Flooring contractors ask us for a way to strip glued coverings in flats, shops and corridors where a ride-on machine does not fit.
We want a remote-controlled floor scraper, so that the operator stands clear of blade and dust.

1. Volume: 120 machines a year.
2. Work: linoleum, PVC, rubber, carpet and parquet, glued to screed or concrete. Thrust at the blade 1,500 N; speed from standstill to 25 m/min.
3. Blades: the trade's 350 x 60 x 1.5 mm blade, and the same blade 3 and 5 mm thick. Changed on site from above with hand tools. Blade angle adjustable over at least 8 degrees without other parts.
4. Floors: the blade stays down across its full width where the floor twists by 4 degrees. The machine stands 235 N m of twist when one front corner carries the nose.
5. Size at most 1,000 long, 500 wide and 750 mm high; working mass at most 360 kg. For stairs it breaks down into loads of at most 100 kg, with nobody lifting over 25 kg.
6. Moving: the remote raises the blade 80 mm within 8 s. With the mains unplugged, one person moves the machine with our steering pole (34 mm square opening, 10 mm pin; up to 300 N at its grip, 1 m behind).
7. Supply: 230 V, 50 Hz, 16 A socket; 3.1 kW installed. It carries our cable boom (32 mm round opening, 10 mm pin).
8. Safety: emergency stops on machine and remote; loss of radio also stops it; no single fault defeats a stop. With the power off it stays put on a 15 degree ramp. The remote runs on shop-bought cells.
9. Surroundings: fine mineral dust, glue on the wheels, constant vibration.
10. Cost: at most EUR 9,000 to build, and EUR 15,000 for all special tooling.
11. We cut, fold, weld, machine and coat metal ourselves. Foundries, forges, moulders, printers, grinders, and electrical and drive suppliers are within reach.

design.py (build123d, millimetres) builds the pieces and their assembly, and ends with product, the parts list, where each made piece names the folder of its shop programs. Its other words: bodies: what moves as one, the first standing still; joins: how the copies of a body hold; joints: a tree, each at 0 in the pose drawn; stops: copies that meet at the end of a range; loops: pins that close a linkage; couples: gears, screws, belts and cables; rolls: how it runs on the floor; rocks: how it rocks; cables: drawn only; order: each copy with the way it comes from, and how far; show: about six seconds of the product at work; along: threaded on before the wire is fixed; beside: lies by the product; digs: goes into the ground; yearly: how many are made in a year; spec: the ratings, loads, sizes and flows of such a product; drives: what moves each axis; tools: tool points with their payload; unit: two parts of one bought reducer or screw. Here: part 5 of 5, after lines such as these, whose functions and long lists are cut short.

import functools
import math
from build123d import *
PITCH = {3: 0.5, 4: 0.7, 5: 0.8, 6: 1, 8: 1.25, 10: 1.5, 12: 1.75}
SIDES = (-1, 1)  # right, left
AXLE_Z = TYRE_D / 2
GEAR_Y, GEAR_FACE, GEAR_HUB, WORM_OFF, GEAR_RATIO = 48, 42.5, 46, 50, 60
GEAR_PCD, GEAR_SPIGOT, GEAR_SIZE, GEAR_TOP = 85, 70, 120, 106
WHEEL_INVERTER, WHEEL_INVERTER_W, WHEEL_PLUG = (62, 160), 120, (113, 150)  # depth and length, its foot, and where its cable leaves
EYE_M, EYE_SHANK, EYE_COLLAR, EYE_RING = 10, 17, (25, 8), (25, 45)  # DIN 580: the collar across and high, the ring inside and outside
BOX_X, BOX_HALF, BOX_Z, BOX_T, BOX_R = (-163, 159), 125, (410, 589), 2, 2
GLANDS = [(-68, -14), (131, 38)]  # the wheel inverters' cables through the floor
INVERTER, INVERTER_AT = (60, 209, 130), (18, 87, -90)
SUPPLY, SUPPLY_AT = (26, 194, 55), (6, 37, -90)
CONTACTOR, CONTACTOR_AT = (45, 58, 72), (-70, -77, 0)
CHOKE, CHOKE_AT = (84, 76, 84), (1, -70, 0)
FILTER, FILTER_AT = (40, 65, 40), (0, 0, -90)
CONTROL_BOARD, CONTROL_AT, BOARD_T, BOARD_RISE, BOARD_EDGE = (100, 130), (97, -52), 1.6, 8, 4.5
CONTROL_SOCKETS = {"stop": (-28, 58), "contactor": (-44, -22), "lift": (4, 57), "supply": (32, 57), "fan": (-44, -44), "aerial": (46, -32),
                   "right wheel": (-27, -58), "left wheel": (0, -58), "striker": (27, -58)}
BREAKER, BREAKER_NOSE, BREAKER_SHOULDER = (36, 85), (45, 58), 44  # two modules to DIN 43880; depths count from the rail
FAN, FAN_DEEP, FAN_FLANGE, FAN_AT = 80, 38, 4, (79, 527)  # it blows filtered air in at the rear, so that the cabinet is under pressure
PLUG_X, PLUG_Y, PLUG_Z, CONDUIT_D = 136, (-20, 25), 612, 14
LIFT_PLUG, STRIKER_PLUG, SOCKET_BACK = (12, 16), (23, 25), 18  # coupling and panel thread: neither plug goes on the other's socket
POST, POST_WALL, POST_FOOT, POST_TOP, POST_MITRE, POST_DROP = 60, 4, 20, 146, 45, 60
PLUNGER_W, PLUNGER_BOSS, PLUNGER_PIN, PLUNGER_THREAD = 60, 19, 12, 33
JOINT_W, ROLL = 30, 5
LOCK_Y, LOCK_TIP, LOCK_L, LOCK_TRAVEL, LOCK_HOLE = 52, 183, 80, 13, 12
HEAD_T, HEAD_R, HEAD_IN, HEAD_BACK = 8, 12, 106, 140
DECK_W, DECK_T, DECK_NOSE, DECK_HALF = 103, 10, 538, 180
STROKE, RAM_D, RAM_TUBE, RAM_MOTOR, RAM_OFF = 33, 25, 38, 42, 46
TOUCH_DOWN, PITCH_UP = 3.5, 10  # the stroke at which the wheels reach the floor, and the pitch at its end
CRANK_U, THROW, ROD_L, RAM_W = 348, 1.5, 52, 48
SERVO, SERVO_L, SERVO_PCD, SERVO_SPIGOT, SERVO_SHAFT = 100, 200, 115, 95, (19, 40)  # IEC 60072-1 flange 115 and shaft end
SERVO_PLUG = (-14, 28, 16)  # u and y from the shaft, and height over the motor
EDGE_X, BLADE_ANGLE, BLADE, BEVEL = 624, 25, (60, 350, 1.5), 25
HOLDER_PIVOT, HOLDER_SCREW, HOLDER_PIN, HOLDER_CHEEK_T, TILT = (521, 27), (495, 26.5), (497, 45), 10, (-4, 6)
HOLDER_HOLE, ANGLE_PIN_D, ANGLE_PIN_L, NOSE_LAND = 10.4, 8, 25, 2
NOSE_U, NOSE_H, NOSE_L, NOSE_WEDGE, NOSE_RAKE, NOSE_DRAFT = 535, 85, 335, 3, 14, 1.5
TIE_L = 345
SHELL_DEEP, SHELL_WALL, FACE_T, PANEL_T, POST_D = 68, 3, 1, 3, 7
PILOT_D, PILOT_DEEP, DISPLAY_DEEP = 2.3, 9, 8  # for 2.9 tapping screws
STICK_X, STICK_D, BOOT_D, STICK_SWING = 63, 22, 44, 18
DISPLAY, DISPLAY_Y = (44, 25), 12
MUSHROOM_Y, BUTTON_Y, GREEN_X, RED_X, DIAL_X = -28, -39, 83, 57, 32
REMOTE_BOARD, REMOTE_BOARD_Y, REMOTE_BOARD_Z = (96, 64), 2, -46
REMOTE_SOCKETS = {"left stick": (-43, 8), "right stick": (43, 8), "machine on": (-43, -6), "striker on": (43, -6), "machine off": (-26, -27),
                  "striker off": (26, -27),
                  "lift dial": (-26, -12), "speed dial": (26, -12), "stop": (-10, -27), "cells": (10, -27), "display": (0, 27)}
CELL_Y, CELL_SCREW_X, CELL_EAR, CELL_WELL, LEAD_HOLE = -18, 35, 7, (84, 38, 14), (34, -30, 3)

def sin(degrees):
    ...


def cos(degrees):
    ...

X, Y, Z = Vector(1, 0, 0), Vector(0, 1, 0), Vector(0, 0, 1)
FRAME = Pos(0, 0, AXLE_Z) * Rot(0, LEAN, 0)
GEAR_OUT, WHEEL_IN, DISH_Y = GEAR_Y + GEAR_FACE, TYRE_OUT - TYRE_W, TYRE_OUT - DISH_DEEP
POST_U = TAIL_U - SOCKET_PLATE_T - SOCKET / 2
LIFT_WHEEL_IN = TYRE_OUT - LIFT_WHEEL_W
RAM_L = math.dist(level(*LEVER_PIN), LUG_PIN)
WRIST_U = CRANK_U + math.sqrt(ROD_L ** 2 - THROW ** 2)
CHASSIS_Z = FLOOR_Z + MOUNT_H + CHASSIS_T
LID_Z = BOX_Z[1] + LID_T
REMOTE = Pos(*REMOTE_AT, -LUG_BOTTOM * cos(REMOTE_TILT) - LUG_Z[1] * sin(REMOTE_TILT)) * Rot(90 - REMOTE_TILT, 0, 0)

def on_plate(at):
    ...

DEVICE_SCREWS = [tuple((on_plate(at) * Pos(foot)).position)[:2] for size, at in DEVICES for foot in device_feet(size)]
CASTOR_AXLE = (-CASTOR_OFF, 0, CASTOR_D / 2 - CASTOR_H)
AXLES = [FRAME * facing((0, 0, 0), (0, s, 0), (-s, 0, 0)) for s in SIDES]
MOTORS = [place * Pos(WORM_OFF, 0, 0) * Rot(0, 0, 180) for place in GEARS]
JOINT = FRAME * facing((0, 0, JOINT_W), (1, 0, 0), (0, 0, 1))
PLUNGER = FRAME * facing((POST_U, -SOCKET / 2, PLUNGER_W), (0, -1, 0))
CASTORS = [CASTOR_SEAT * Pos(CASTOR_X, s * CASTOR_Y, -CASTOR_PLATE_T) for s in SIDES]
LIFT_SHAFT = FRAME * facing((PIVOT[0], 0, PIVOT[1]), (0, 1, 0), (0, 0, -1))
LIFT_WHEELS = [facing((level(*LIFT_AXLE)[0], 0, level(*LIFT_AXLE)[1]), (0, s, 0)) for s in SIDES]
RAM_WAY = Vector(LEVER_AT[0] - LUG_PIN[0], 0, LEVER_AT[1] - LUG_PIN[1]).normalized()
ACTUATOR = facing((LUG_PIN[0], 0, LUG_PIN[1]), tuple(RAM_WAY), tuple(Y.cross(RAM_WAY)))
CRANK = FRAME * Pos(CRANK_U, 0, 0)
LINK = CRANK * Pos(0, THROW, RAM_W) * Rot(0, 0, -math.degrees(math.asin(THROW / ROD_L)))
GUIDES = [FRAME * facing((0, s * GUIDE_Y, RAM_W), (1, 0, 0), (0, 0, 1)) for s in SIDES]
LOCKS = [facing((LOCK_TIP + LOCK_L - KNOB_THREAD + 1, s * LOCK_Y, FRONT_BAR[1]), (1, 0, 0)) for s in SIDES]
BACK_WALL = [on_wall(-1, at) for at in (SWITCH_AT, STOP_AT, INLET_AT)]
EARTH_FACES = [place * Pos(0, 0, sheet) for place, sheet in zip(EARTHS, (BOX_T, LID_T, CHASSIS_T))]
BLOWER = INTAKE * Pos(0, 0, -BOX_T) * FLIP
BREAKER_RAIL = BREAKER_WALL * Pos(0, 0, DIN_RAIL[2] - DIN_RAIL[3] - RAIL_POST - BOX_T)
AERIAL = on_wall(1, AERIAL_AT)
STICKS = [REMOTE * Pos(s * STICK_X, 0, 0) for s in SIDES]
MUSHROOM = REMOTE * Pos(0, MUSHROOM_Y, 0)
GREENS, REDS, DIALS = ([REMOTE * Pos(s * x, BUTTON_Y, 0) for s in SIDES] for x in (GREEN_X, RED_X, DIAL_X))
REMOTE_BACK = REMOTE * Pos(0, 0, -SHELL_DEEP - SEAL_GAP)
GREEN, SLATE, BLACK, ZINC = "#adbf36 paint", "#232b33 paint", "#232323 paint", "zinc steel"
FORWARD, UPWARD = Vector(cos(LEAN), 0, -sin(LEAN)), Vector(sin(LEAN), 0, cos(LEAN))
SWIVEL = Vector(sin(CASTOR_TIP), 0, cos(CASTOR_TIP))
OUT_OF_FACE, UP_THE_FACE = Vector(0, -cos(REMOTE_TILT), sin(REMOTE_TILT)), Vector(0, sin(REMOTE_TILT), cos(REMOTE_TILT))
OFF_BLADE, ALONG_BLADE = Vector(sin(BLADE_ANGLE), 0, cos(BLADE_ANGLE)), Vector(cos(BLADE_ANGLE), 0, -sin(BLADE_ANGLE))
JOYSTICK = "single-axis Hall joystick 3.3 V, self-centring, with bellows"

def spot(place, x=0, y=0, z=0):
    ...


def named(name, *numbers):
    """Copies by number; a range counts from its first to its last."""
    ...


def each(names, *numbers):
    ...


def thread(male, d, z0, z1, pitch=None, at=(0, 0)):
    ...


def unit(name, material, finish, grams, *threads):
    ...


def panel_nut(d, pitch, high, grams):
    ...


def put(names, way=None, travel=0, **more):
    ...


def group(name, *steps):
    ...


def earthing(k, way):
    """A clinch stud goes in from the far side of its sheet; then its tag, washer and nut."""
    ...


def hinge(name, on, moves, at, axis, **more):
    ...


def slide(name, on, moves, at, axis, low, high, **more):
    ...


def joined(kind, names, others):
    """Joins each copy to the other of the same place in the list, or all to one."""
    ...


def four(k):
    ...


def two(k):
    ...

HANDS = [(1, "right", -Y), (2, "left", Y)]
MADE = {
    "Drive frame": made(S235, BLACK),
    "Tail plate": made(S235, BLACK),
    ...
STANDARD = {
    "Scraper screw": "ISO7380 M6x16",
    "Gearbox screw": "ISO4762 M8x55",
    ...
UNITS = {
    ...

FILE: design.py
    # The stop pins are screwed in flush with the cheeks, and come out for a change of holder
    "Angle stop pin": unit(f"socket set screw ISO 4026 M{ANGLE_PIN_D} x {ANGLE_PIN_L}, 45H, with a nylon locking patch", "steel", ZINC, 7,
                           thread(True, ANGLE_PIN_D, 0, -ANGLE_PIN_L)),
    "Remote seal": unit("self-adhesive closed-cell EPDM foam strip 3 x 1.5", "foam", "black rubber", 0.4),
    "Door seal": unit("self-adhesive closed-cell EPDM foam strip 4 x 1.5", "foam", "black rubber", 0.3),
    "Door screw": unit("knurled thumb screw DIN 653 M3 x 10", "stainless steel", "stainless steel", 2.7, thread(True, 3, 0, -10)),
    "Display": unit("graphic LCD module 3.3 V, 128 x 64, I2C", "glass", "#f4f2e2 plastic", 15),
    "Cell holder": unit("battery holder 2 x AA with spring clips and leads, 3 V", "PP", "black plastic", 10),
    "Joystick": unit(JOYSTICK, "PA6", "#1a1a1a plastic", 30, thread(True, STICK_D, 0, -11, 1)),
    "Joystick lever": unit(JOYSTICK, "PA6", "#1a1a1a plastic", 8),
    "Joystick nut": panel_nut(STICK_D, 1, 4, 6),
    "On button": unit("sealed push button 12 mm, green, 1 NO", "PA6", "#1d5a34 plastic", 4, thread(True, 12, 0, -11, 0.75)),
    "On button cap": unit("sealed push button 12 mm, green, 1 NO", "PA6", "#222222 plastic", 1),
    "Off button": unit("sealed push button 12 mm, red, 1 NO", "PA6", "#7a2424 plastic", 4, thread(True, 12, 0, -11, 0.75)),
    "Off button cap": unit("sealed push button 12 mm, red, 1 NO", "PA6", "#222222 plastic", 1),
    "Button nut": panel_nut(12, 0.75, 3, 1),
    "Lift switch": unit("rotary switch, up - off - down, spring return", "PA6", "black plastic", 8, thread(True, 10, 4, -PANEL_T, 0.75)),
    "Lift switch shaft": unit("rotary switch, up - off - down, spring return", "steel", "steel", 4),
    "Speed potentiometer": unit("potentiometer 10k linear, M10 bush", "steel", ZINC, 8, thread(True, 10, 4, -PANEL_T, 0.75)),
    "Speed potentiometer shaft": unit("potentiometer 10k linear, M10 bush", "steel", "steel", 4),
    "Dial nut": panel_nut(10, 0.75, 2.5, 1),
    "Dial knob": unit("push-on control knob 15, 6 mm splined shaft", "ABS", "#2a2c30 plastic", 2),
}

BODIES = {
    "drive half": ["Drive frame-1"],
    **{f"{hand} wheel": each("Worm wheel, Wheel bearing inner ring, Wheel shaft, Gearbox key, Wheel key, Wheel spacer, Wheel centre, Tyre band, Tyre, Wheel cap, Wheel screw", k) for k, hand, _ in HANDS},
    **{f"{hand} rotor": named("Drive rotor", k) for k, hand, _ in HANDS},
    "striker half": [*each("Head channel, Deck, Right arch, Left arch, Arch web, Actuator lug, Boom plate, Boom socket, Tie bar, Joint hub, Striker housing, Striker cover, Grease nipple, Striker motor, "
                           "Cover seal, Vent plug, Drain plug, Upper bearing outer ring, Lower bearing outer ring, Top nose weight, Clevis screw, Clevis nut", 1),
                     *each("Deck rib, Joint bush, Boom screw, Arm stop, Pivot bush, Cover dowel, Tie rod", (1, 2)),
                     *each("Hub bolt, Arm stop screw, Striker screw, Motor screw, Guide bush, Wiper", (1, 4)),
                     *named("Cover screw", (1, 6)), *named("Nose weight", (1, 3)), *named("Knob", 3, 4), *each("Cap washer, Cap screw", 5, 6)],
    **{f"{hand} lock": [f"Lock screw-{k}", f"Knob-{k + 4}"] for k, hand, _ in HANDS},
    "undercarriage": [*each("Torque tube, Lift lever, Pivot shaft, Spring pin", 1),
                      *each("Lift arm, Stub axle, Lift wheel bearing, Axle washer, Axle screw", 1, 2), *each("Clevis screw, Clevis nut", 2)],
    **{f"{hand} lift wheel": each("Lift wheel centre, Lift wheel tread", k) for k, hand, _ in HANDS},
    "actuator": ["Actuator-1"], "actuator rod": ["Actuator rod-1"],
    "eccentric": each("Eccentric shaft, Striker rotor, Balance weight, Balance screw, Upper bearing inner ring, Lower bearing inner ring, Needles",
                      1),
    "connecting rod": each("Connecting rod, Needle cup, Wrist bush", 1),
    "ram": [*each("Crosshead, Wrist pin, Beam", 1), *each("Guide rod, Guide sleeve, Guide washer, Guide screw, Beam screw, Angle stop pin", 1, 2),
            *named("Angle screw", (1, 4))],
    "blade holder": [*each("Blade seat, Blade, Blade clamp, Deflector", 1), *each("Holder cheek, Thin heel shim, Thick heel shim", 1, 2),
                     *named("Clamp screw", (1, 5))],
    "plunger pin": ["Plunger pin-1"],
    "transport chassis": [*each("Chassis post, Castor plate, Pole socket", 1), *named("Castor top", 1, 2), *named("Castor screw", (1, 8))],
    **{f"{hand} castor {part}": [f"Castor {part}-{k}"] for k, hand, _ in HANDS for part in ("fork", "wheel")},
    "main switch": ["Main switch grip-1"], "machine stop": ["Stop button head-1"], "remote stop": ["Stop button head-2"],
    "left stick": ["Joystick lever-1"], "right stick": ["Joystick lever-2"],
    "machine on": ["On button cap-1"], "striker on": ["On button cap-2"], "machine off": ["Off button cap-1"], "striker off": ["Off button cap-2"],
    "lift dial": ["Lift switch shaft-1", "Dial knob-1"], "speed dial": ["Speed potentiometer shaft-1", "Dial knob-2"],
}

JOINTS = [
    *[hinge(f"{hand} wheel", "drive half", f"{hand} wheel", spot(AXLES[k - 1], z=WHEEL_IN), Y) for k, hand, _ in HANDS],
    *[hinge(f"{hand} rotor", "drive half", f"{hand} rotor", spot(MOTORS[k - 1], z=GEAR_TOP), UPWARD) for k, hand, _ in HANDS],
    # The floor sets the roll, through the blade or the lift wheels
    hinge("torsion", "drive half", "striker half", spot(JOINT, z=HEAD_BACK), FORWARD, range=[-ROLL, ROLL], holds_by="load"),
    *[{"name": f"{hand} lock", "type": "screw", "on": "striker half", "moves": f"{hand} lock", "at": spot(LOCKS[k - 1]), "axis": [-1, 0, 0],
       "pitch": PITCH[10],
       "range": [0, 360 * LOCK_TRAVEL / PITCH[10]]} for k, hand, _ in HANDS],
    hinge("actuator swing", "striker half", "actuator", spot(ACTUATOR), Y),
    slide("lift", "actuator", "actuator rod", spot(ACTUATOR, z=RAM_L), RAM_WAY, 0, STROKE),
    hinge("undercarriage", "striker half", "undercarriage", spot(LIFT_SHAFT), Y),
    *[hinge(f"{hand} lift wheel", "undercarriage", f"{hand} lift wheel", spot(LIFT_WHEELS[k - 1], z=LIFT_WHEEL_IN), Y) for k, hand, _ in HANDS],
    hinge("striker", "striker half", "eccentric", spot(CRANK, z=RAM_W), UPWARD),
    hinge("big end", "eccentric", "connecting rod", spot(LINK), UPWARD),
    # The eccentric alone ends the ram's 3 mm stroke; the range has 0.1 to spare at each end
    slide("ram", "striker half", "ram", spot(GUIDES[0], z=WRIST_U), FORWARD, -THROW - 0.1, THROW + 0.1),
    hinge("blade angle", "ram", "blade holder", (HOLDER_PIVOT[0], 0, HOLDER_PIVOT[1]), Y, range=list(TILT),
          holds_by=["Angle screw-2", "Holder cheek-1"]),
    # The castors are latched down by hand while the blade is on the floor; the lift then raises the drive wheels clear
    slide("chassis lock", "drive half", "plunger pin", spot(PLUNGER), -Y, 0, PLUNGER_PIN),
    slide("transport chassis", "drive half", "transport chassis", spot(FRAME, POST_U, 0, PLUNGER_W), -UPWARD, 0, POST_DROP,
          after={"chassis lock": PLUNGER_PIN},
          holds_by=["Plunger pin-1", "Chassis post-1"]),
    *[hinge(f"{hand} castor swivel", "transport chassis", f"{hand} castor fork", spot(CASTORS[k - 1]), SWIVEL) for k, hand, _ in HANDS],
    *[hinge(f"{hand} castor wheel", f"{hand} castor fork", f"{hand} castor wheel", spot(CASTORS[k - 1], *CASTOR_AXLE), Y) for k, hand, _ in HANDS],
    hinge("main switch", "drive half", "main switch", spot(BACK_WALL[0]), X, range=[0, 90]),
    slide("machine stop", "drive half", "machine stop", spot(BACK_WALL[1]), X, 0, 4),
    slide("remote stop", "drive half", "remote stop", spot(MUSHROOM), -OUT_OF_FACE, 0, 4),
    # The sticks spring back to the middle when the hand lets go
    *[hinge(name, "drive half", name, spot(place, z=4), X, range=[-STICK_SWING, STICK_SWING], holds_by="hand")
      for name, place in zip(("left stick", "right stick"), STICKS)],
    *[slide(name, "drive half", name, spot(place), -OUT_OF_FACE, 0, 1.5)
      for name, place in zip(("machine on", "striker on", "machine off", "striker off"), GREENS + REDS)],
    *[hinge(name, "drive half", name, spot(place), OUT_OF_FACE, range=[-turn, turn])
      for name, place, turn in zip(("lift dial", "speed dial"), DIALS, (45, 135))],
]

JOINS = [
    # MAG fillet welds
    *joined("weld", ["Tail plate-1", *named("Cradle boss", (1, 4))], "Drive frame-1"),
    *joined("weld", named("Hanger", 1, 2), "Top bar-1"), *joined("weld", named("Hanger", 1, 2), "Low bar-1"),
    *joined("weld", named("Weld nut", 1, 2), "Cabinet lid-1"),
    *joined("weld", each("Socket plate, Plunger boss, Chassis stop nut", 1), "Chassis socket-1"),
    *joined("weld", each("Chassis post, Pole socket", 1), "Castor plate-1"),
    *joined("weld", [*each("Head channel, Right arch, Left arch", 1), *named("Deck rib", 1, 2)], "Deck-1"),
    *joined("weld", named("Deck rib", 1, 2), "Head channel-1"),
    *joined("weld", each("Right arch, Left arch, Actuator lug", 1), "Arch web-1"),
    *joined("weld", each("Right arch, Actuator lug", 1), "Left arch-1"),
    ["Boom socket-1", "Boom plate-1", "weld"], *joined("weld", [*named("Lift arm", 1, 2), "Lift lever-1"], "Torque tube-1"),
    *joined("weld", named("Stub axle", 1, 2), named("Lift arm", 1, 2)),
    *joined("weld", named("Holder cheek", 1, 2), "Blade seat-1"), ["Deflector-1", "Blade clamp-1", "weld"],
    *joined("weld", named("Weight pin", 1, 3), "Right cradle-1"), *joined("weld", named("Weight pin", 2, 4), "Left cradle-1"),
    # Press fits
    *joined("press", named("Tyre band", 1, 2), named("Wheel centre", 1, 2)),
    *joined("press", named("Wheel bearing inner ring", 1, 2), named("Wheel shaft", 1, 2)),
    *joined("press", [*each("Cabinet nut, Lid nut", (1, 4)), "Earth stud-1"], "Cabinet-1"),
    *joined("press", named("Earth stud", 2, 3), each("Cabinet lid, Mounting plate", 1)), *joined("press", named("Roll stop pin", 1, 2), "Spigot-1"),
    *joined("press", named("Joint bush", 1, 2), "Joint hub-1"),
    *joined("press", named("Pivot bush", 1, 2), "Head channel-1"), *joined("press", ["Torque tube-1", "Pivot shaft-1"], "Spring pin-1"),
    *joined("press", [*each("Guide bush, Wiper", (1, 4)), *named("Cover dowel", 1, 2), "Upper bearing outer ring-1"], "Striker housing-1"),
    ["Lower bearing outer ring-1", "Striker cover-1", "press"],
    *joined("press", each("Upper bearing inner ring, Lower bearing inner ring", 1), "Eccentric shaft-1"),
    *joined("press", each("Needle cup, Wrist bush", 1), "Connecting rod-1"),
    ["Wrist pin-1", "Crosshead-1", "press"],
    *joined("press", named("Dial knob", 1, 2), each("Lift switch shaft, Speed potentiometer shaft", 1)),
    *joined("press", named("Door insert", 1, 2), "Remote back-1"),
    *joined("glue", each("Lid seal, Remote seal, Door seal", 1), each("Cabinet lid, Remote back, Battery cover", 1)),
    *joined("clamp", ["Blade seat-1", "Blade clamp-1"], "Blade-1"), ["Circuit breaker-1", "Breaker rail-1", "snap"],
    *joined("snap", named("Cell", 1, 2), "Cell holder-1"),  # the holder's contact springs press on their ends too
]

# Each weldment is welded and coated before anything is screwed to it; here its pieces go together at the step where it is first needed
ORDER = [
    put("Drive frame-1"), put("Tail plate-1", -FORWARD, 30), *[put(named("Cradle boss", two(k)), way, 30) for k, _, way in HANDS],
    put(named("Tyre scraper", 1, 2), FORWARD, 20), put(named("Scraper screw", (1, 4)), -FORWARD, 20),
    put(each("Gearbox, Worm wheel, Drive motor, Drive rotor, Wheel brake, Wheel inverter", 1, 2), UPWARD, 240),
    *[step for k, hand, way in HANDS for step in (
        group(f"{hand} hub", put(f"Bearing carrier-{k}"), put(each("Wheel bearing outer ring, Wheel bearing inner ring", k), way, 35),
              put(f"Circlip-{k}", way, 20),
              put(f"Wheel shaft-{k}", -way, 80), put(f"Gearbox key-{k}", FORWARD * -way.Y, 6)),
        put(f"@{hand} hub", way, 130), put(each("Gearbox screw, Carrier screw", four(k)), way, 60), put(f"Wheel spacer-{k}", way, 50),
        put(f"Wheel key-{k}", FORWARD * -way.Y, 6),
        group(f"{hand} wheel", put(f"Wheel centre-{k}"), put(each("Tyre band, Tyre", k), way, 50)), put(f"@{hand} wheel", way, 55),
        put(f"Wheel cap-{k}", way, 20), put(f"Wheel screw-{k}", way, 35))],
    group("chassis socket", put("Socket plate-1"), put("Chassis socket-1", -FORWARD, 20), put("Plunger boss-1", -Y, 20),
          put("Chassis stop nut-1", Y, 10)),
    put("@chassis socket", -FORWARD, 30), put(named("Socket screw", (1, 4)), -FORWARD, 20),
    group("transport chassis", put("Castor plate-1"), put("Chassis post-1", SWIVEL, 20), put("Pole socket-1", -SWIVEL, 20),
          put(each("Castor top, Castor fork, Castor wheel", 1, 2), -SWIVEL, 20), put(named("Castor screw", (1, 8)), -SWIVEL, 110)),
    put("@transport chassis", -UPWARD, 150), put("Chassis stop screw-1", Y, 20), put("Plunger nut-1", -Y, 20),
    put(each("Plunger, Plunger pin", 1), -Y, 50),
    group("spigot", put("Spigot-1"), put(named("Roll stop pin", 1, 2), FORWARD, 20)), put("@spigot", FORWARD, 30),
    put(named("Spigot bolt", (1, 4)), FORWARD, 25),
    *[step for k, hand, way in HANDS for step in (
        group(f"{hand} cradle", put(f"{hand.title()} cradle-1"), put(named("Weight pin", k, k + 2), Z, 10)), put(f"@{hand} cradle", way, 70))],
    *[put(named(name, two(k)), way, 30) for k, _, way in HANDS for name in ("Cap washer", "Cap screw")], put(named("Weight pad", (1, 4)), Z, 55),
    group("rear rack", put("Top bar-1"), put(named("Hanger", 1, 2), -Z, 20), put("Low bar-1", X, 20)), put("@rear rack", -X, 60),
    put("Front bar-1", X, 60),
    *[put(named("Bar screw", (3 * k - 2, 3 * k)), way, 30) for k, _, way in HANDS],
    group("mounting plate", put("Mounting plate-1"), *earthing(3, Z), put(named("Grommet", 1, 2), Z, 10), put(named("Rubber mount", (1, 4)), -Z, 10),
          put(named("Plate screw", (1, 4)), Z, 12), put(each("Striker inverter, Power supply, Contactor, Mains choke, Mains filter", 1), Z, 20),
          put(named("Device screw", (1, len(DEVICE_SCREWS))), Z, 15), put(named("Board spacer", (1, 6)), Z, 10), put("Control board-1", Z, 20),
          put(named("Board screw", (1, 6)), Z, 20)),
    group("cabinet", put("Cabinet-1"), put(each("Cabinet nut, Lid nut", 1, 2), X, 10), put(each("Cabinet nut, Lid nut", 3, 4), -X, 10),
          put(named("Gland", 1, 2), -Z, 15), put(named("Gland nut", 1, 2), Z, 15), *earthing(1, X),
          put(each("Stop button, Stop button head, Mains inlet", 1), -X, 35), put(each("Stop button nut, Inlet nut", 1), X, 45),
          put(each("Main switch, Main switch grip", 1), X, 30), put("Main switch ring-1", -X, 30),
          group("fan", put("Fan-1"), put(named("Fan nut", 1, 2), Y, 12), put(named("Fan nut", 3, 4), -Y, 12)), put("@fan", X, 20),
          put(each("Intake grille, Intake mat", 1), -X, 15), put(named("Fan screw", (1, 4)), -X, 20),
          put(each("Exit grille, Exit mat", 1, 2), X, 15), put(named("Grille screw", (1, 8)), X, 20), put(named("Grille nut", (1, 8)), -X, 10),
          put("Breaker window-1", -X, 15), put(named("Window screw", 1, 2), -X, 15), put(named("Rail post", 1, 2), X, 15),
          group("breaker", put("Breaker rail-1"), put("Circuit breaker-1", -X, 10)), put("@breaker", X, 80), put(named("Rail screw", 1, 2), X, 12),
          put("@mounting plate", Z, 180), put(named("Lock washer", (1, 4)), -Z, 10), put(named("Mount screw", (1, 4)), -Z, 10),
          put("Aerial-1", X, 15), put("Aerial nut-1", -X, 15)),
    put("@cabinet", Z, 150), put(named("Lock washer", 5, 6), -X, 10), put(named("Lock washer", 7, 8), X, 10),
    put(named("Rear cabinet screw", 1, 2), -X, 50), put(named("Front cabinet screw", 1, 2), X, 35),
    group("lid", put("Cabinet lid-1"), put(named("Weld nut", 1, 2), -Z, 10), *earthing(2, -Z), put(each("Conduit socket, Lift socket", 1), Z, 25),
          put(each("Socket nut, Lift socket nut", 1), -Z, 25), put("Lid seal-1", -Z, 25)),
    put("@lid", Z, 40), put(named("Lid screw", 1, 2), -X, 15), put(named("Lid screw", 3, 4), X, 15),
    group("boom socket", put("Boom plate-1"), put("Boom socket-1", Z, 20)),
    group("striker frame", put("Deck-1"), put("Head channel-1", -UPWARD, 20), put(named("Deck rib", 1, 2), -UPWARD, 20), put("Right arch-1", -Y, 40),
          put("Left arch-1", Y, 40),
          put("Arch web-1", -Z, 20), put("Actuator lug-1", X, 60),
          group("joint hub", put("Joint hub-1"), put("Joint bush-1", -FORWARD, 30), put("Joint bush-2", FORWARD, 30)),
          put("@joint hub", -FORWARD, 40), put(named("Hub bolt", (1, 4)), -FORWARD, 25),
          put("Tie bar-1", -UPWARD, 130), *[put(f"{name}-{k + 4}", way, 30) for k, _, way in HANDS for name in ("Cap washer", "Cap screw")],
          *[put([f"Pivot bush-{k}", f"Arm stop-{k}"], -way, 15) for k, _, way in HANDS],
          *[put(named("Arm stop screw", two(k)), way, 25) for k, _, way in HANDS],
          put("@boom socket", Z, 20), put(named("Boom screw", 1, 2), Z, 15)),
    put("@striker frame", FORWARD, 80), put("Retainer-1", FORWARD, 20), put(named("Retainer screw", (1, 3)), FORWARD, 25),
    group("undercarriage", put("Torque tube-1"), put("Lift lever-1", FORWARD + UPWARD, 30),
          *[put(f"{name}-{k}", way, 20) for k, _, way in HANDS for name in ("Lift arm", "Stub axle")],
          put(each("Actuator, Actuator rod", 1), -RAM_WAY, 40), put("Clevis screw-2", -Y, 45), put("Clevis nut-2", Y, 20)),
    put("@undercarriage", RAM_WAY, 440), put("Pivot shaft-1", -Y, 240), put("Spring pin-1", -UPWARD, 40), put("Clevis screw-1", -Y, 45),
    put("Clevis nut-1", Y, 20),
    *[put(names, way, 45) for k, _, way in HANDS
      for names in (each("Lift wheel bearing, Lift wheel centre, Lift wheel tread", k), f"Axle washer-{k}", f"Axle screw-{k}")],
    group("connecting rod", put("Connecting rod-1"), put(each("Needle cup, Needles, Wrist bush", 1), UPWARD, 25), put("Crosshead-1", FORWARD, 40),
          put("Wrist pin-1", -UPWARD, 40)),
    group("crank", put("Eccentric shaft-1"), put("Balance weight-1", UPWARD, 40), put("Balance screw-1", -Y, 20),
          put("@connecting rod", -UPWARD, 50)),
    group("striker cover", put("Striker cover-1"), put(each("Lower bearing outer ring, Lower bearing inner ring", 1), UPWARD, 20),
          put("Cover seal-1", UPWARD, 10), put("Drain plug-1", -UPWARD, 15)),
    # The beam holds the rods against turning while their tail screws are tightened
    group("striker", put("Striker housing-1"), put(named("Guide bush", 1, 3), -FORWARD, 35), put(named("Guide bush", 2, 4), FORWARD, 35),
          put(each("Upper bearing outer ring, Upper bearing inner ring", 1), -UPWARD, 75), put("@crank", -UPWARD, 80),
          put(named("Guide rod", 1, 2), FORWARD, 165), put(named("Guide sleeve", 1, 2), -FORWARD, 100),
          put(named("Wiper", 1, 3), -FORWARD, 15), put(named("Wiper", 2, 4), FORWARD, 35), put("Beam-1", FORWARD, 25),
          put(named("Beam screw", 1, 2), FORWARD, 70), put(named("Guide washer", 1, 2), -FORWARD, 10), put(named("Guide screw", 1, 2), -FORWARD, 30),
          put(named("Cover dowel", 1, 2), -UPWARD, 20), put("@striker cover", -UPWARD, 25), put(named("Cover screw", (1, 6)), -UPWARD, 25),
          put(each("Grease nipple, Vent plug", 1), UPWARD, 40), put(each("Striker motor, Striker rotor", 1), UPWARD, 50),
          put(named("Motor screw", (1, 4)), UPWARD, 25)),
    put("@striker", -UPWARD, 330), put(named("Striker screw", (1, 4)), UPWARD, 35),
    group("blade holder", put("Blade seat-1"), *[put(f"Holder cheek-{k}", way, 20) for k, _, way in HANDS]), put("@blade holder", FORWARD, 100),
    *[put([*named("Angle screw", two(k)), f"Angle stop pin-{k}"], way, 35) for k, _, way in HANDS],
    put("Blade-1", ALONG_BLADE, 60),
    group("deflector", put("Blade clamp-1"), put("Deflector-1", OFF_BLADE, 20),
          *[put(named(name, 1, 2), -ALONG_BLADE, 30) for name in ("Thick heel shim", "Thin heel shim")]),
    put("@deflector", ALONG_BLADE, 90), put(named("Clamp screw", (1, 5)), OFF_BLADE, 60),
    *[step for k, hand, _ in HANDS for step in (group(f"{hand} lock", put(f"Lock screw-{k}"), put(f"Knob-{k + 4}", X, 20)),
                                                put(f"@{hand} lock", X, 70))],
    *[put(name, path=[[0, 0, 9], [380, 0, 0]]) for name in (*named("Nose weight", (1, 3)), "Top nose weight-1")],
    put(named("Tie rod", 1, 2), tie_way := Vector(sin(NOSE_WEDGE), 0, cos(NOSE_WEDGE)), TIE_L), put(named("Knob", 3, 4), tie_way, 20),
    put(each("Conduit plug, Lift plug", 1), Z, 20), put(named("Tongue pad", 1, 2), Z, 10),
    *[put(f"Side weight-{k}", path=[[0, 0, 44], tuple(way * 280)]) for k, _, way in HANDS],
    put(named("Knob stud", 1, 2), Z, 55), put(named("Knob", 1, 2), Z, 20), put(named("Eye bolt", 1, 2), path=[[0, 0, EYE_SHANK + 2], [-80, 0, 0]]),
    group("remote back", put("Remote back-1"), put("Remote seal-1", OUT_OF_FACE, 70), put(named("Door insert", 1, 2), -OUT_OF_FACE, 10),
          put("Cell holder-1", -OUT_OF_FACE, 25), put(named("Cell holder screw", 1, 2), -OUT_OF_FACE, 25)),
    group("battery cover", put("Battery cover-1"), put("Door seal-1", OUT_OF_FACE, 10)),
    group("remote guard", put("Remote guard-1"), put(named("Belt lug", 1, 2), -UP_THE_FACE, 20), put(named("Guard screw", (1, 4)), -UP_THE_FACE, 30)),

    group("remote", put("Remote case-1"), put("Remote face-1", OUT_OF_FACE, 30),
          put([*each("Joystick, Joystick lever, On button, On button cap, Off button, Off button cap", 1, 2),
               *each("Stop button, Stop button head", 2)], OUT_OF_FACE, 40),
          put([*named("Joystick nut", 1, 2), *named("Button nut", (1, 4)), "Stop button nut-2"], -OUT_OF_FACE, 75),
          put(each("Lift switch, Lift switch shaft, Speed potentiometer, Speed potentiometer shaft, Display", 1), -OUT_OF_FACE, 85),
          put(named("Dial nut", 1, 2), OUT_OF_FACE, 20), put(named("Dial knob", 1, 2), OUT_OF_FACE, 20),
          put(named("Remote screw", 1, 2), -OUT_OF_FACE, 70),
          put("Remote board-1", -OUT_OF_FACE, 30), put(named("Remote screw", (3, 6)), -OUT_OF_FACE, 35), put("@remote back", -OUT_OF_FACE, 70),
          put(named("Remote screw", (7, 9)), -OUT_OF_FACE, 15), put("@remote guard", OUT_OF_FACE, 60),
          put(named("Sill screw", 1, 2), OUT_OF_FACE, 20), put(named("Guard screw", 5, 6), -OUT_OF_FACE, 15),
          put(named("Cell", 1, 2), -OUT_OF_FACE, 20), put("@battery cover", -OUT_OF_FACE, 10), put(named("Door screw", 1, 2), -OUT_OF_FACE, 15)),
    put("@remote", -Y, 100),
]


def cable(d, finish, *points, body="drive half"):
    """Each point is (place, direction), or (place, direction, body)."""
    return {"d": d, "finish": finish, "through": [[p[2] if len(p) > 2 else body, list(Vector(p[0])), list(Vector(p[1]).normalized())]
                                                  for p in points]}


def terminal(size, at, end, offset=0):
    """A screw terminal on top of a device."""
    return Vector(spot(on_plate(at), offset, end * (size[1] / 2 - 9), size[2] - 2))


def inverter_terminal(end, offset, height):
    return Vector(spot(on_plate(INVERTER_AT), offset, end * (INVERTER[1] / 2 - 2), height))


def socket_on_board(name, high=8):
    """Where a lead leaves its plug."""
    x, y = CONTROL_SOCKETS[name]
    return Vector(CONTROL_AT[0] + x, CONTROL_AT[1] + y, CHASSIS_Z + BOARD_RISE + BOARD_T + high)


def bridge(d, finish, start, end, height):
    """A wire that rises from one terminal, runs level and drops into another."""
    way = Vector(end.X - start.X, end.Y - start.Y, 0)
    turn = min(way.length / 2, 4 * d)
    way = way.normalized()
    rises = [[(p, Z * s), *([(Vector(p.X, p.Y, height - turn), Z * s)] if height - p.Z > 1.5 * turn else [])] for p, s in ((start, 1), (end, -1))]
    run = [Vector(p.X, p.Y, height) + way * s * turn for p, s in ((start, 1), (end, -1))]
    return cable(d, finish, *rises[0], *[(p, way) for p in run[:1 + ((run[1] - run[0]).length > 1)]], *rises[1][::-1])


def remote_lead(name, x, y, z, toward):
    """From the back of a control to its socket on the remote's board."""
    u, v = REMOTE_SOCKETS[name]
    turn = Location((0, 0, 0), tuple(REMOTE.orientation))
    return cable(1.2, "grey plastic", (spot(REMOTE, x, y, z), spot(turn, *toward)),
                 (spot(REMOTE, u, v + REMOTE_BOARD_Y, REMOTE_BOARD_Z + BOARD_T), spot(turn, z=-1)))


def poles(start, end, height, apart=X * 5):
    """Live and neutral between two pairs of terminals."""
    return [bridge(3.4, colour, start + apart * s, end + apart * s, height + 2 * s) for s, colour in zip(SIDES, MAINS)]


def twin(d, colours, *points):
    """Two wires side by side; each point is (place, direction, the way and half the distance from one to the other)."""
    return [cable(d, colour, *[(Vector(at) + apart * s, way) for at, way, apart in points]) for s, colour in zip(SIDES, colours)]


MAINS, LOW_VOLTAGE = ("brown plastic", "blue plastic"), ("red plastic", "black plastic")
EARTH_WIRE, SHEATH, BUS = "#7fae3a plastic", "black rubber", "violet plastic"
INLET_BACK, SWITCH_BACK = Vector(spot(BACK_WALL[2], z=-26)), Vector(spot(BACK_WALL[0], z=-44))
BREAKER_OUT, BREAKER_IN = (Vector(spot(BREAKER_RAIL, 0, s * (BREAKER[1] / 2 - 2), BREAKER_SHOULDER / 2)) for s in SIDES)
EARTH_TAG, LID_TAG, PLATE_TAG = (Vector(spot(place, 21, 0, 3)) for place in EARTH_FACES)
FROM_EARTH, FROM_PLATE = [(EARTH_TAG, Z), (EARTH_TAG + Vector(12, 0, 13), X)], [(PLATE_TAG, X), (PLATE_TAG + Vector(13, 0, 14), Z)]
SHEATH_ENDS = [Vector(x, y, CHASSIS_Z + 2) for x, y in GLANDS]  # the wheels' cables part into their cores above the grommets
SOCKET_Z = LID_Z - SOCKET_BACK

# Supply rails
#   230 V 16 A  inlet, main switch, residual-current breaker, filter; from there to the power supply, and through choke and contactor to the
#               three inverters; 2.5 mm2. With every drive at its rating they take 2.7 kW, or 15.6 A at the choke's power factor of 0.75
#   24 V 8.4 A  power supply to the control board; 1.5 mm2. Lift 4.5 A, ramped up and limited to 5.5 A, behind its own 5 A slow fuse;
#               brakes 1.4 A, fan 0.25 A, contactor 0.13 A, relays and logic 0.2 A, behind a 3.15 A fuse
#   3.3 V 0.5 A from the board's converter: both processors, radio, RS-485
#   3.3 V 0.15 A in the remote, stepped up from two AA cells behind a 1 A fuse and a reverse-polarity switch: controller, radio, sticks, display
#   earth       inlet to the cabinet's stud; from there one wire each to the lid and the mounting plate, and on to power supply and inverters;
#               to both frames by the motors' cables. Each wire has its own ring terminal; those of a stud are drawn as one
# Stop: two channels, each with its own contact of the stop button, processor and force-guided relay. A relay holds only while its processor
#   pulses it, and each processor does so only while it hears the remote and has seen the other channel open before the start.
#   Channel 1 feeds contactor, lift relays and one safe-torque-off input of each drive; channel 2 the other inputs, the brakes and the lift's switch
# Loads and inputs
#   right and left motor, 3.8 A, encoders and brakes  the inverter on each motor; hybrid cable 3 x 1.5 + 6 x 0.5 mm2 through a floor gland
#   striker motor, 5.5 A, encoder and brake           striker inverter, 7 A; hybrid cable, M23 socket and left conduit
#   lift actuator, with its own end switches          relays K3 and K4 and transistor Q5; 2 x 1.5 mm2, M12 socket and right conduit
#   contactor's coil and mirror contact               their socket on the board
#   speed commands, safe torque off and brakes        one lead from the board to each inverter; a TVS array guards the bus
#   stop button, fan and aerial                       their sockets on the board
#   sticks, dials, buttons, stop and display          one keyed socket each on the remote's board; like plugs have like pins
CABLES = [
    *twin(3.4, MAINS, (INLET_BACK, X, Y * 5), ((-117, -24, 503), X, Y * 6), ((-101, -24, 520), Z, Y * 8), (SWITCH_BACK - Z * 11, -X, Y * 9)),
    *twin(3.4, MAINS, (SWITCH_BACK + Z * 11, X, Y * -9), ((-97, -52, 572), (0, -1, 0.4), X * 4), ((-120, -86, 580), -X, Y * -9), (BREAKER_IN, -Z, Y * -9)),
    *twin(3.4, MAINS, (BREAKER_OUT, -Z, Y * -9), ((-121, -80, 466), (1, 0.6, 0), Y * -7), ((-106, -36, 476), (0.1, 1, 0.5), X * 3),
          ((-84, 2, 494), (1, 0.3, 0), Y * -4), ((-40, 0, 492), X, Y * -5), (terminal(FILTER, FILTER_AT, -1), -Z, Y * -5)),
    *poles(terminal(FILTER, FILTER_AT, 1, 8), terminal(CHOKE, CHOKE_AT, 1, 14), 538, X * 3),
    *poles(terminal(FILTER, FILTER_AT, 1, -8), terminal(SUPPLY, SUPPLY_AT, -1, 3), 512, Y * 3),
    *poles(terminal(CHOKE, CHOKE_AT, -1, -14), terminal(CONTACTOR, CONTACTOR_AT, -1), 538, Y * 3),
    *twin(3.4, MAINS, (terminal(CONTACTOR, CONTACTOR_AT, 1, -10), Z, X * 5), ((-82, -40, 526), Y, X * 3), ((-104, 34, 516), (-0.2, 1, -0.2), X * 3),
          ((-106, 66, 504), Y, X * 3), (inverter_terminal(-1, 0, 64), X, Y * -5)),
    *[wire for end, offset, height in zip(SHEATH_ENDS, (0, 10), (524, 548))
      for wire in poles(end, terminal(CONTACTOR, CONTACTOR_AT, 1, offset), height, X * 3.5)],
    cable(3.4, EARTH_WIRE, (INLET_BACK - Z * 6, X), ((-118, -6, 504), (0.2, 1, 0.6)), ((-126, 14, 529), (-1, 0.5, 0.4)), (FROM_EARTH[1][0], -X), (EARTH_TAG, -Z)),
    cable(3.4, EARTH_WIRE, *FROM_EARTH, ((-96, 16, 512), (1, 0, -0.8)), (FROM_PLATE[1][0] + Z * 14, -Z), (FROM_PLATE[1][0], -Z), (PLATE_TAG, -X)),
    cable(3.4, EARTH_WIRE, *FROM_PLATE, ((-52, 16, 490), Z), ((-66, 36, 508), (-1, 1, 0)), (terminal(SUPPLY, SUPPLY_AT, -1, -6), -Z)),
    cable(3.4, EARTH_WIRE, *FROM_PLATE, ((-52, 14, 500), Z), ((-84, 34, 528), (-1, 0.6, 0)), ((-106, 62, 524), Y), (inverter_terminal(-1, 4, 84), X)),
    cable(3.4, EARTH_WIRE, *FROM_PLATE, ((-58, 2, 470), (-1, -1, 0)), (SHEATH_ENDS[0] + Y * 4, -Z)),
    cable(3.4, EARTH_WIRE, *FROM_PLATE, ((-48, 14, 484), Z), ((-28, 16, 502), X), ((112, 20, 502), X), ((131, 34, 478), -Z), (SHEATH_ENDS[1] - Y * 4, -Z)),
    # The three leads to the lid have loops of 200 mm, so that it can be turned over and laid on the cradle
    cable(3.4, EARTH_WIRE, *FROM_EARTH, ((-90, 26, 540), X), ((-16, 30, 546), X), ((4, 26, 566), Z), ((-18, 22, 584), -X), (LID_TAG, -X)),
    cable(6, SHEATH, (socket_on_board("lift", 11), Z), (socket_on_board("lift", 50), Z), ((72, -30, 556), (-0.6, -1, 0.4)), ((66, -70, 562), -Y),
          ((100, -102, 556), X), ((PLUG_X, -70, 548), Y), ((PLUG_X, PLUG_Y[0] - 22, 548), Y), ((PLUG_X, PLUG_Y[0], SOCKET_Z), Z)),
    cable(7, SHEATH, (inverter_terminal(1, -4, 90), X), ((144, 66, 526), -Y), ((144, 20, 516), -Y), ((142, -40, 516), -Y), ((114, -68, 518), -X),
          ((86, -40, 522), Y), ((112, 16, 532), (1, 0.6, 0.2)), ((PLUG_X, PLUG_Y[1], 560), Z), ((PLUG_X, PLUG_Y[1], SOCKET_Z), Z)),
    *[bridge(2.8, colour, terminal(SUPPLY, SUPPLY_AT, 1, 4 * s), socket_on_board("supply", 11) + X * 2.5 * s, 510) for s, colour in zip(SIDES, LOW_VOLTAGE)],
    bridge(4, "grey plastic", socket_on_board("contactor"), terminal(CONTACTOR, CONTACTOR_AT, -1, 15), 556),
    cable(4, "grey plastic", (socket_on_board("stop"), Z), (socket_on_board("stop", 90), Z), ((48, 10, 558), -X), ((-110, 18, 550), -X),
          (spot(BACK_WALL[1], z=-30), -X)),
    *[bridge(4, BUS, socket_on_board(f"{hand} wheel"), end + Y * 4 * way.Y, height) for (_, hand, way), end, height in zip(HANDS, SHEATH_ENDS, (564, 492))],
    cable(4, BUS, (socket_on_board("striker"), Z), (socket_on_board("striker", 30), Z), ((140, -84, 498), Y), ((144, 80, 498), Y),
          (inverter_terminal(1, -14, 62), -X)),
    *twin(1.4, LOW_VOLTAGE, (socket_on_board("fan"), Z, Y * 2), (socket_on_board("fan", 105), Z, Y), ((30, -76, 574), (-1, 0.8, 0), Y),
          ((-96, 36, 562), (-1, 0.4, -0.6), Y), (spot(BLOWER, 3 - FAN / 2, -10, FAN_DEEP), -X, Y)),
    cable(2.6, "black plastic", (socket_on_board("aerial", 0), Z), ((136, -78, 480), (-0.4, 0.3, 1)), ((124, -22, 538), Y), (spot(AERIAL, z=-9), X)),
    *[cable(11, SHEATH, (end, -Z), ((end.X, end.Y, BOX_Z[0] - 24), -Z), (spot(motor, WHEEL_PLUG[0], 0, WHEEL_PLUG[1]), -UPWARD))
      for end, motor in zip(SHEATH_ENDS, MOTORS)],
    cable(CONDUIT_D, SHEATH, ((PLUG_X + 20, PLUG_Y[0], PLUG_Z), X), ((232, PLUG_Y[0], 621), X), ((318, PLUG_Y[0], 594), (1, 0, -0.75)),
          ((351, PLUG_Y[0], 540), -Z),
          ((322, -8, 478), (-0.7, 0.2, -1), "striker half"), (spot(ACTUATOR, -RAM_OFF, 0, 4), RAM_WAY, "actuator")),
    cable(CONDUIT_D, SHEATH, ((PLUG_X + 20, PLUG_Y[1], PLUG_Z), X), ((215, PLUG_Y[1], 622), X), ((296, PLUG_Y[1], 595), (1, 0, -0.75)),
          ((327, 28, 535), -Z),
          ((312, 44, 470), (-0.25, 0.1, -1), "striker half"), ((310, 48, 404), -Z, "striker half"),
          (spot(CRANK, SERVO_PLUG[0] - 20, SERVO_PLUG[1], DECK_W + SERVO_L + SERVO_PLUG[2]), FORWARD, "striker half")),
    *[remote_lead(name, s * (STICK_X - 10.5), 6, -24, (-s, 0, 0)) for s, name in zip(SIDES, ("left stick", "right stick"))],
    *[remote_lead(name, s * GREEN_X, BUTTON_Y, -22, (-s, 1, -1)) for s, name in zip(SIDES, ("machine on", "striker on"))],
    *[remote_lead(name, s * RED_X, BUTTON_Y, -22, (-s, 0, -0.6)) for s, name in zip(SIDES, ("machine off", "striker off"))],
    *[remote_lead(name, s * DIAL_X, BUTTON_Y, -PANEL_T - 11, (0, 0.5, -1)) for s, name in zip(SIDES, ("lift dial", "speed dial"))],
    remote_lead("stop", -5, MUSHROOM_Y, -30, (-0.3, 0, -1)), remote_lead("display", 0, DISPLAY_Y + 12, -PANEL_T - DISPLAY_DEEP - BOARD_T, (0, 0, -1)),
    # The cells' leads are potted where they leave the well
    *[cable(1.2, colour, (spot(REMOTE_BACK, 29, LEAD_HOLE[1] + 2 + s, 7), X), (spot(REMOTE_BACK, LEAD_HOLE[0] + 0.65 * s, LEAD_HOLE[1], 13), OUT_OF_FACE),
            (spot(REMOTE_BACK, LEAD_HOLE[0] + 0.65 * s, LEAD_HOLE[1], 17), OUT_OF_FACE), (spot(REMOTE, 30 + s, -36, -46), OUT_OF_FACE),
            (spot(REMOTE, 16 + s, -30, -33), (-1, 0, 1)),
            (spot(REMOTE, REMOTE_SOCKETS["cells"][0] + s, REMOTE_SOCKETS["cells"][1] + REMOTE_BOARD_Y, REMOTE_BOARD_Z + BOARD_T), -OUT_OF_FACE))
      for s, colour in zip(SIDES, LOW_VOLTAGE)],
]

product = {
    "name": "Remote-controlled floor scraper",
    "yearly": 120,
    "pieces": {**{name: {"folder": name.lower().replace(" ", "_"), **piece} for name, piece in MADE.items()},
               **{name: {"bought": size} for name, size in STANDARD.items()}, **UNITS},
    "bodies": BODIES,
    "joins": JOINS,
    "joints": JOINTS,
    "stops": [*[{"joint": "torsion", "at": s * ROLL, "between": ["Joint hub-1", "Roll stop pin-1"]} for s in SIDES],
              *[{"joint": "transport chassis", "at": drop, "between": ["Chassis post-1", "Chassis stop screw-1"]} for drop in (0, POST_DROP)],
              *[{"joint": "blade angle", "at": angle, "between": ["Holder cheek-1", "Angle stop pin-1"]} for angle in TILT]],
    "loops": [{"between": ["actuator rod", "undercarriage"], "at": spot(ACTUATOR, z=RAM_L), "axis": [0, 1, 0]},
              {"between": ["connecting rod", "ram"], "at": spot(LINK, ROD_L), "axis": tuple(UPWARD)}],
    "couples": [{"follows": f"{hand} rotor", "drive": f"{hand} wheel", "ratio": GEAR_RATIO * way.Y, "between": each("Drive rotor, Worm wheel", k),
                 "unit": True} for k, hand, way in HANDS],
    # Wheels: 3.03 N m x 60 x 0.66 gives 120 N m; the gearbox bears 70 at scraping speed, and the tyres slip at about 78, or 1.55 kN for both;
    # 2800 rpm / 60 on a 200 mm tyre is 29 m/min. The worm doesn't lock: each brake holds 2.5 N m x 60 = 150 N m, and a 15 degree ramp asks 43.
    "drives": [*[{"joint": f"{hand} wheel", "by": each("Drive motor, Drive rotor", k), "rated": 70, "peak": 120, "speed": 280, "brake": True}
                 for k, hand, _ in HANDS],
               {"joint": "lift", "by": ["Actuator-1", "Actuator rod-1"], "rated": 6000, "peak": 6000, "speed": 5},
               {"joint": "striker", "by": ["Striker motor-1", "Striker rotor-1"], "rated": 4.1, "peak": 7.8, "speed": 18000, "brake": True}],
    "tools": [{"on": "Blade-1", "at": [EDGE_X, 0, 0], "payload_kg": 0}],
    "rolls": {"along": [1, 0, 0], "wheels": [["right wheel", "Tyre-1"], ["left wheel", "Tyre-2"]]},
    "digs": ["Blade-1"],  # it goes under the covering and lies on the screed; set steeper, it raises the nose instead of sinking
    # It doesn't rock freely: it rests on tyres and blade, and pitches about the axle only as the lift wheels push the nose up
    "rocks": {"axis": [0, 1, 0], "centre": [0, 0, AXLE_Z], "range": [-PITCH_UP, 0]},
    "beside": [*each("Remote guard, Remote back", 1), *named("Belt lug", 1, 2), *named("Guard screw", (1, 4))],
    "cables": CABLES,
    "order": ORDER,
    "show": [{"move": {"left stick": -15, "right stick": -15}, "seconds": 0.5},
             {"move": {"roll": 350, "striker": 3600}, "seconds": 2.5, "steady": True},
             {"move": {"torsion": 2, "left stick": 0, "right stick": 0}, "seconds": 0.4},
             {"move": {"torsion": 0, "lift": TOUCH_DOWN}, "seconds": 0.5},
             {"move": {"lift": STROKE, "rock": -PITCH_UP}, "seconds": 1.4}, {"move": {"roll": 0}, "seconds": 1.4}],
    # 82 + 74 kg for the halves, 178 kg of ballast and the remote; the 13 kg pole is off for work. The remote's 1.5 kg is an estimate
    "spec": {"grams": 335500, "volts": 230, "watts": 3100,
             "work": [{"drive": "lift", "by": "motor", "out": "undercarriage", "travel": 23, "newtons": 276000, "rated": 6000},
                      {"drive": "striker", "by": "motor", "out": "ram", "travel": 2 * THROW, "newtons": 1500, "rated": 4100}],
             "loads": [{"on": "Blade-1", "newtons": 1500, "way": [-1, 0, 0]}, {"joint": "torsion", "newton_metres": 235}]},
}
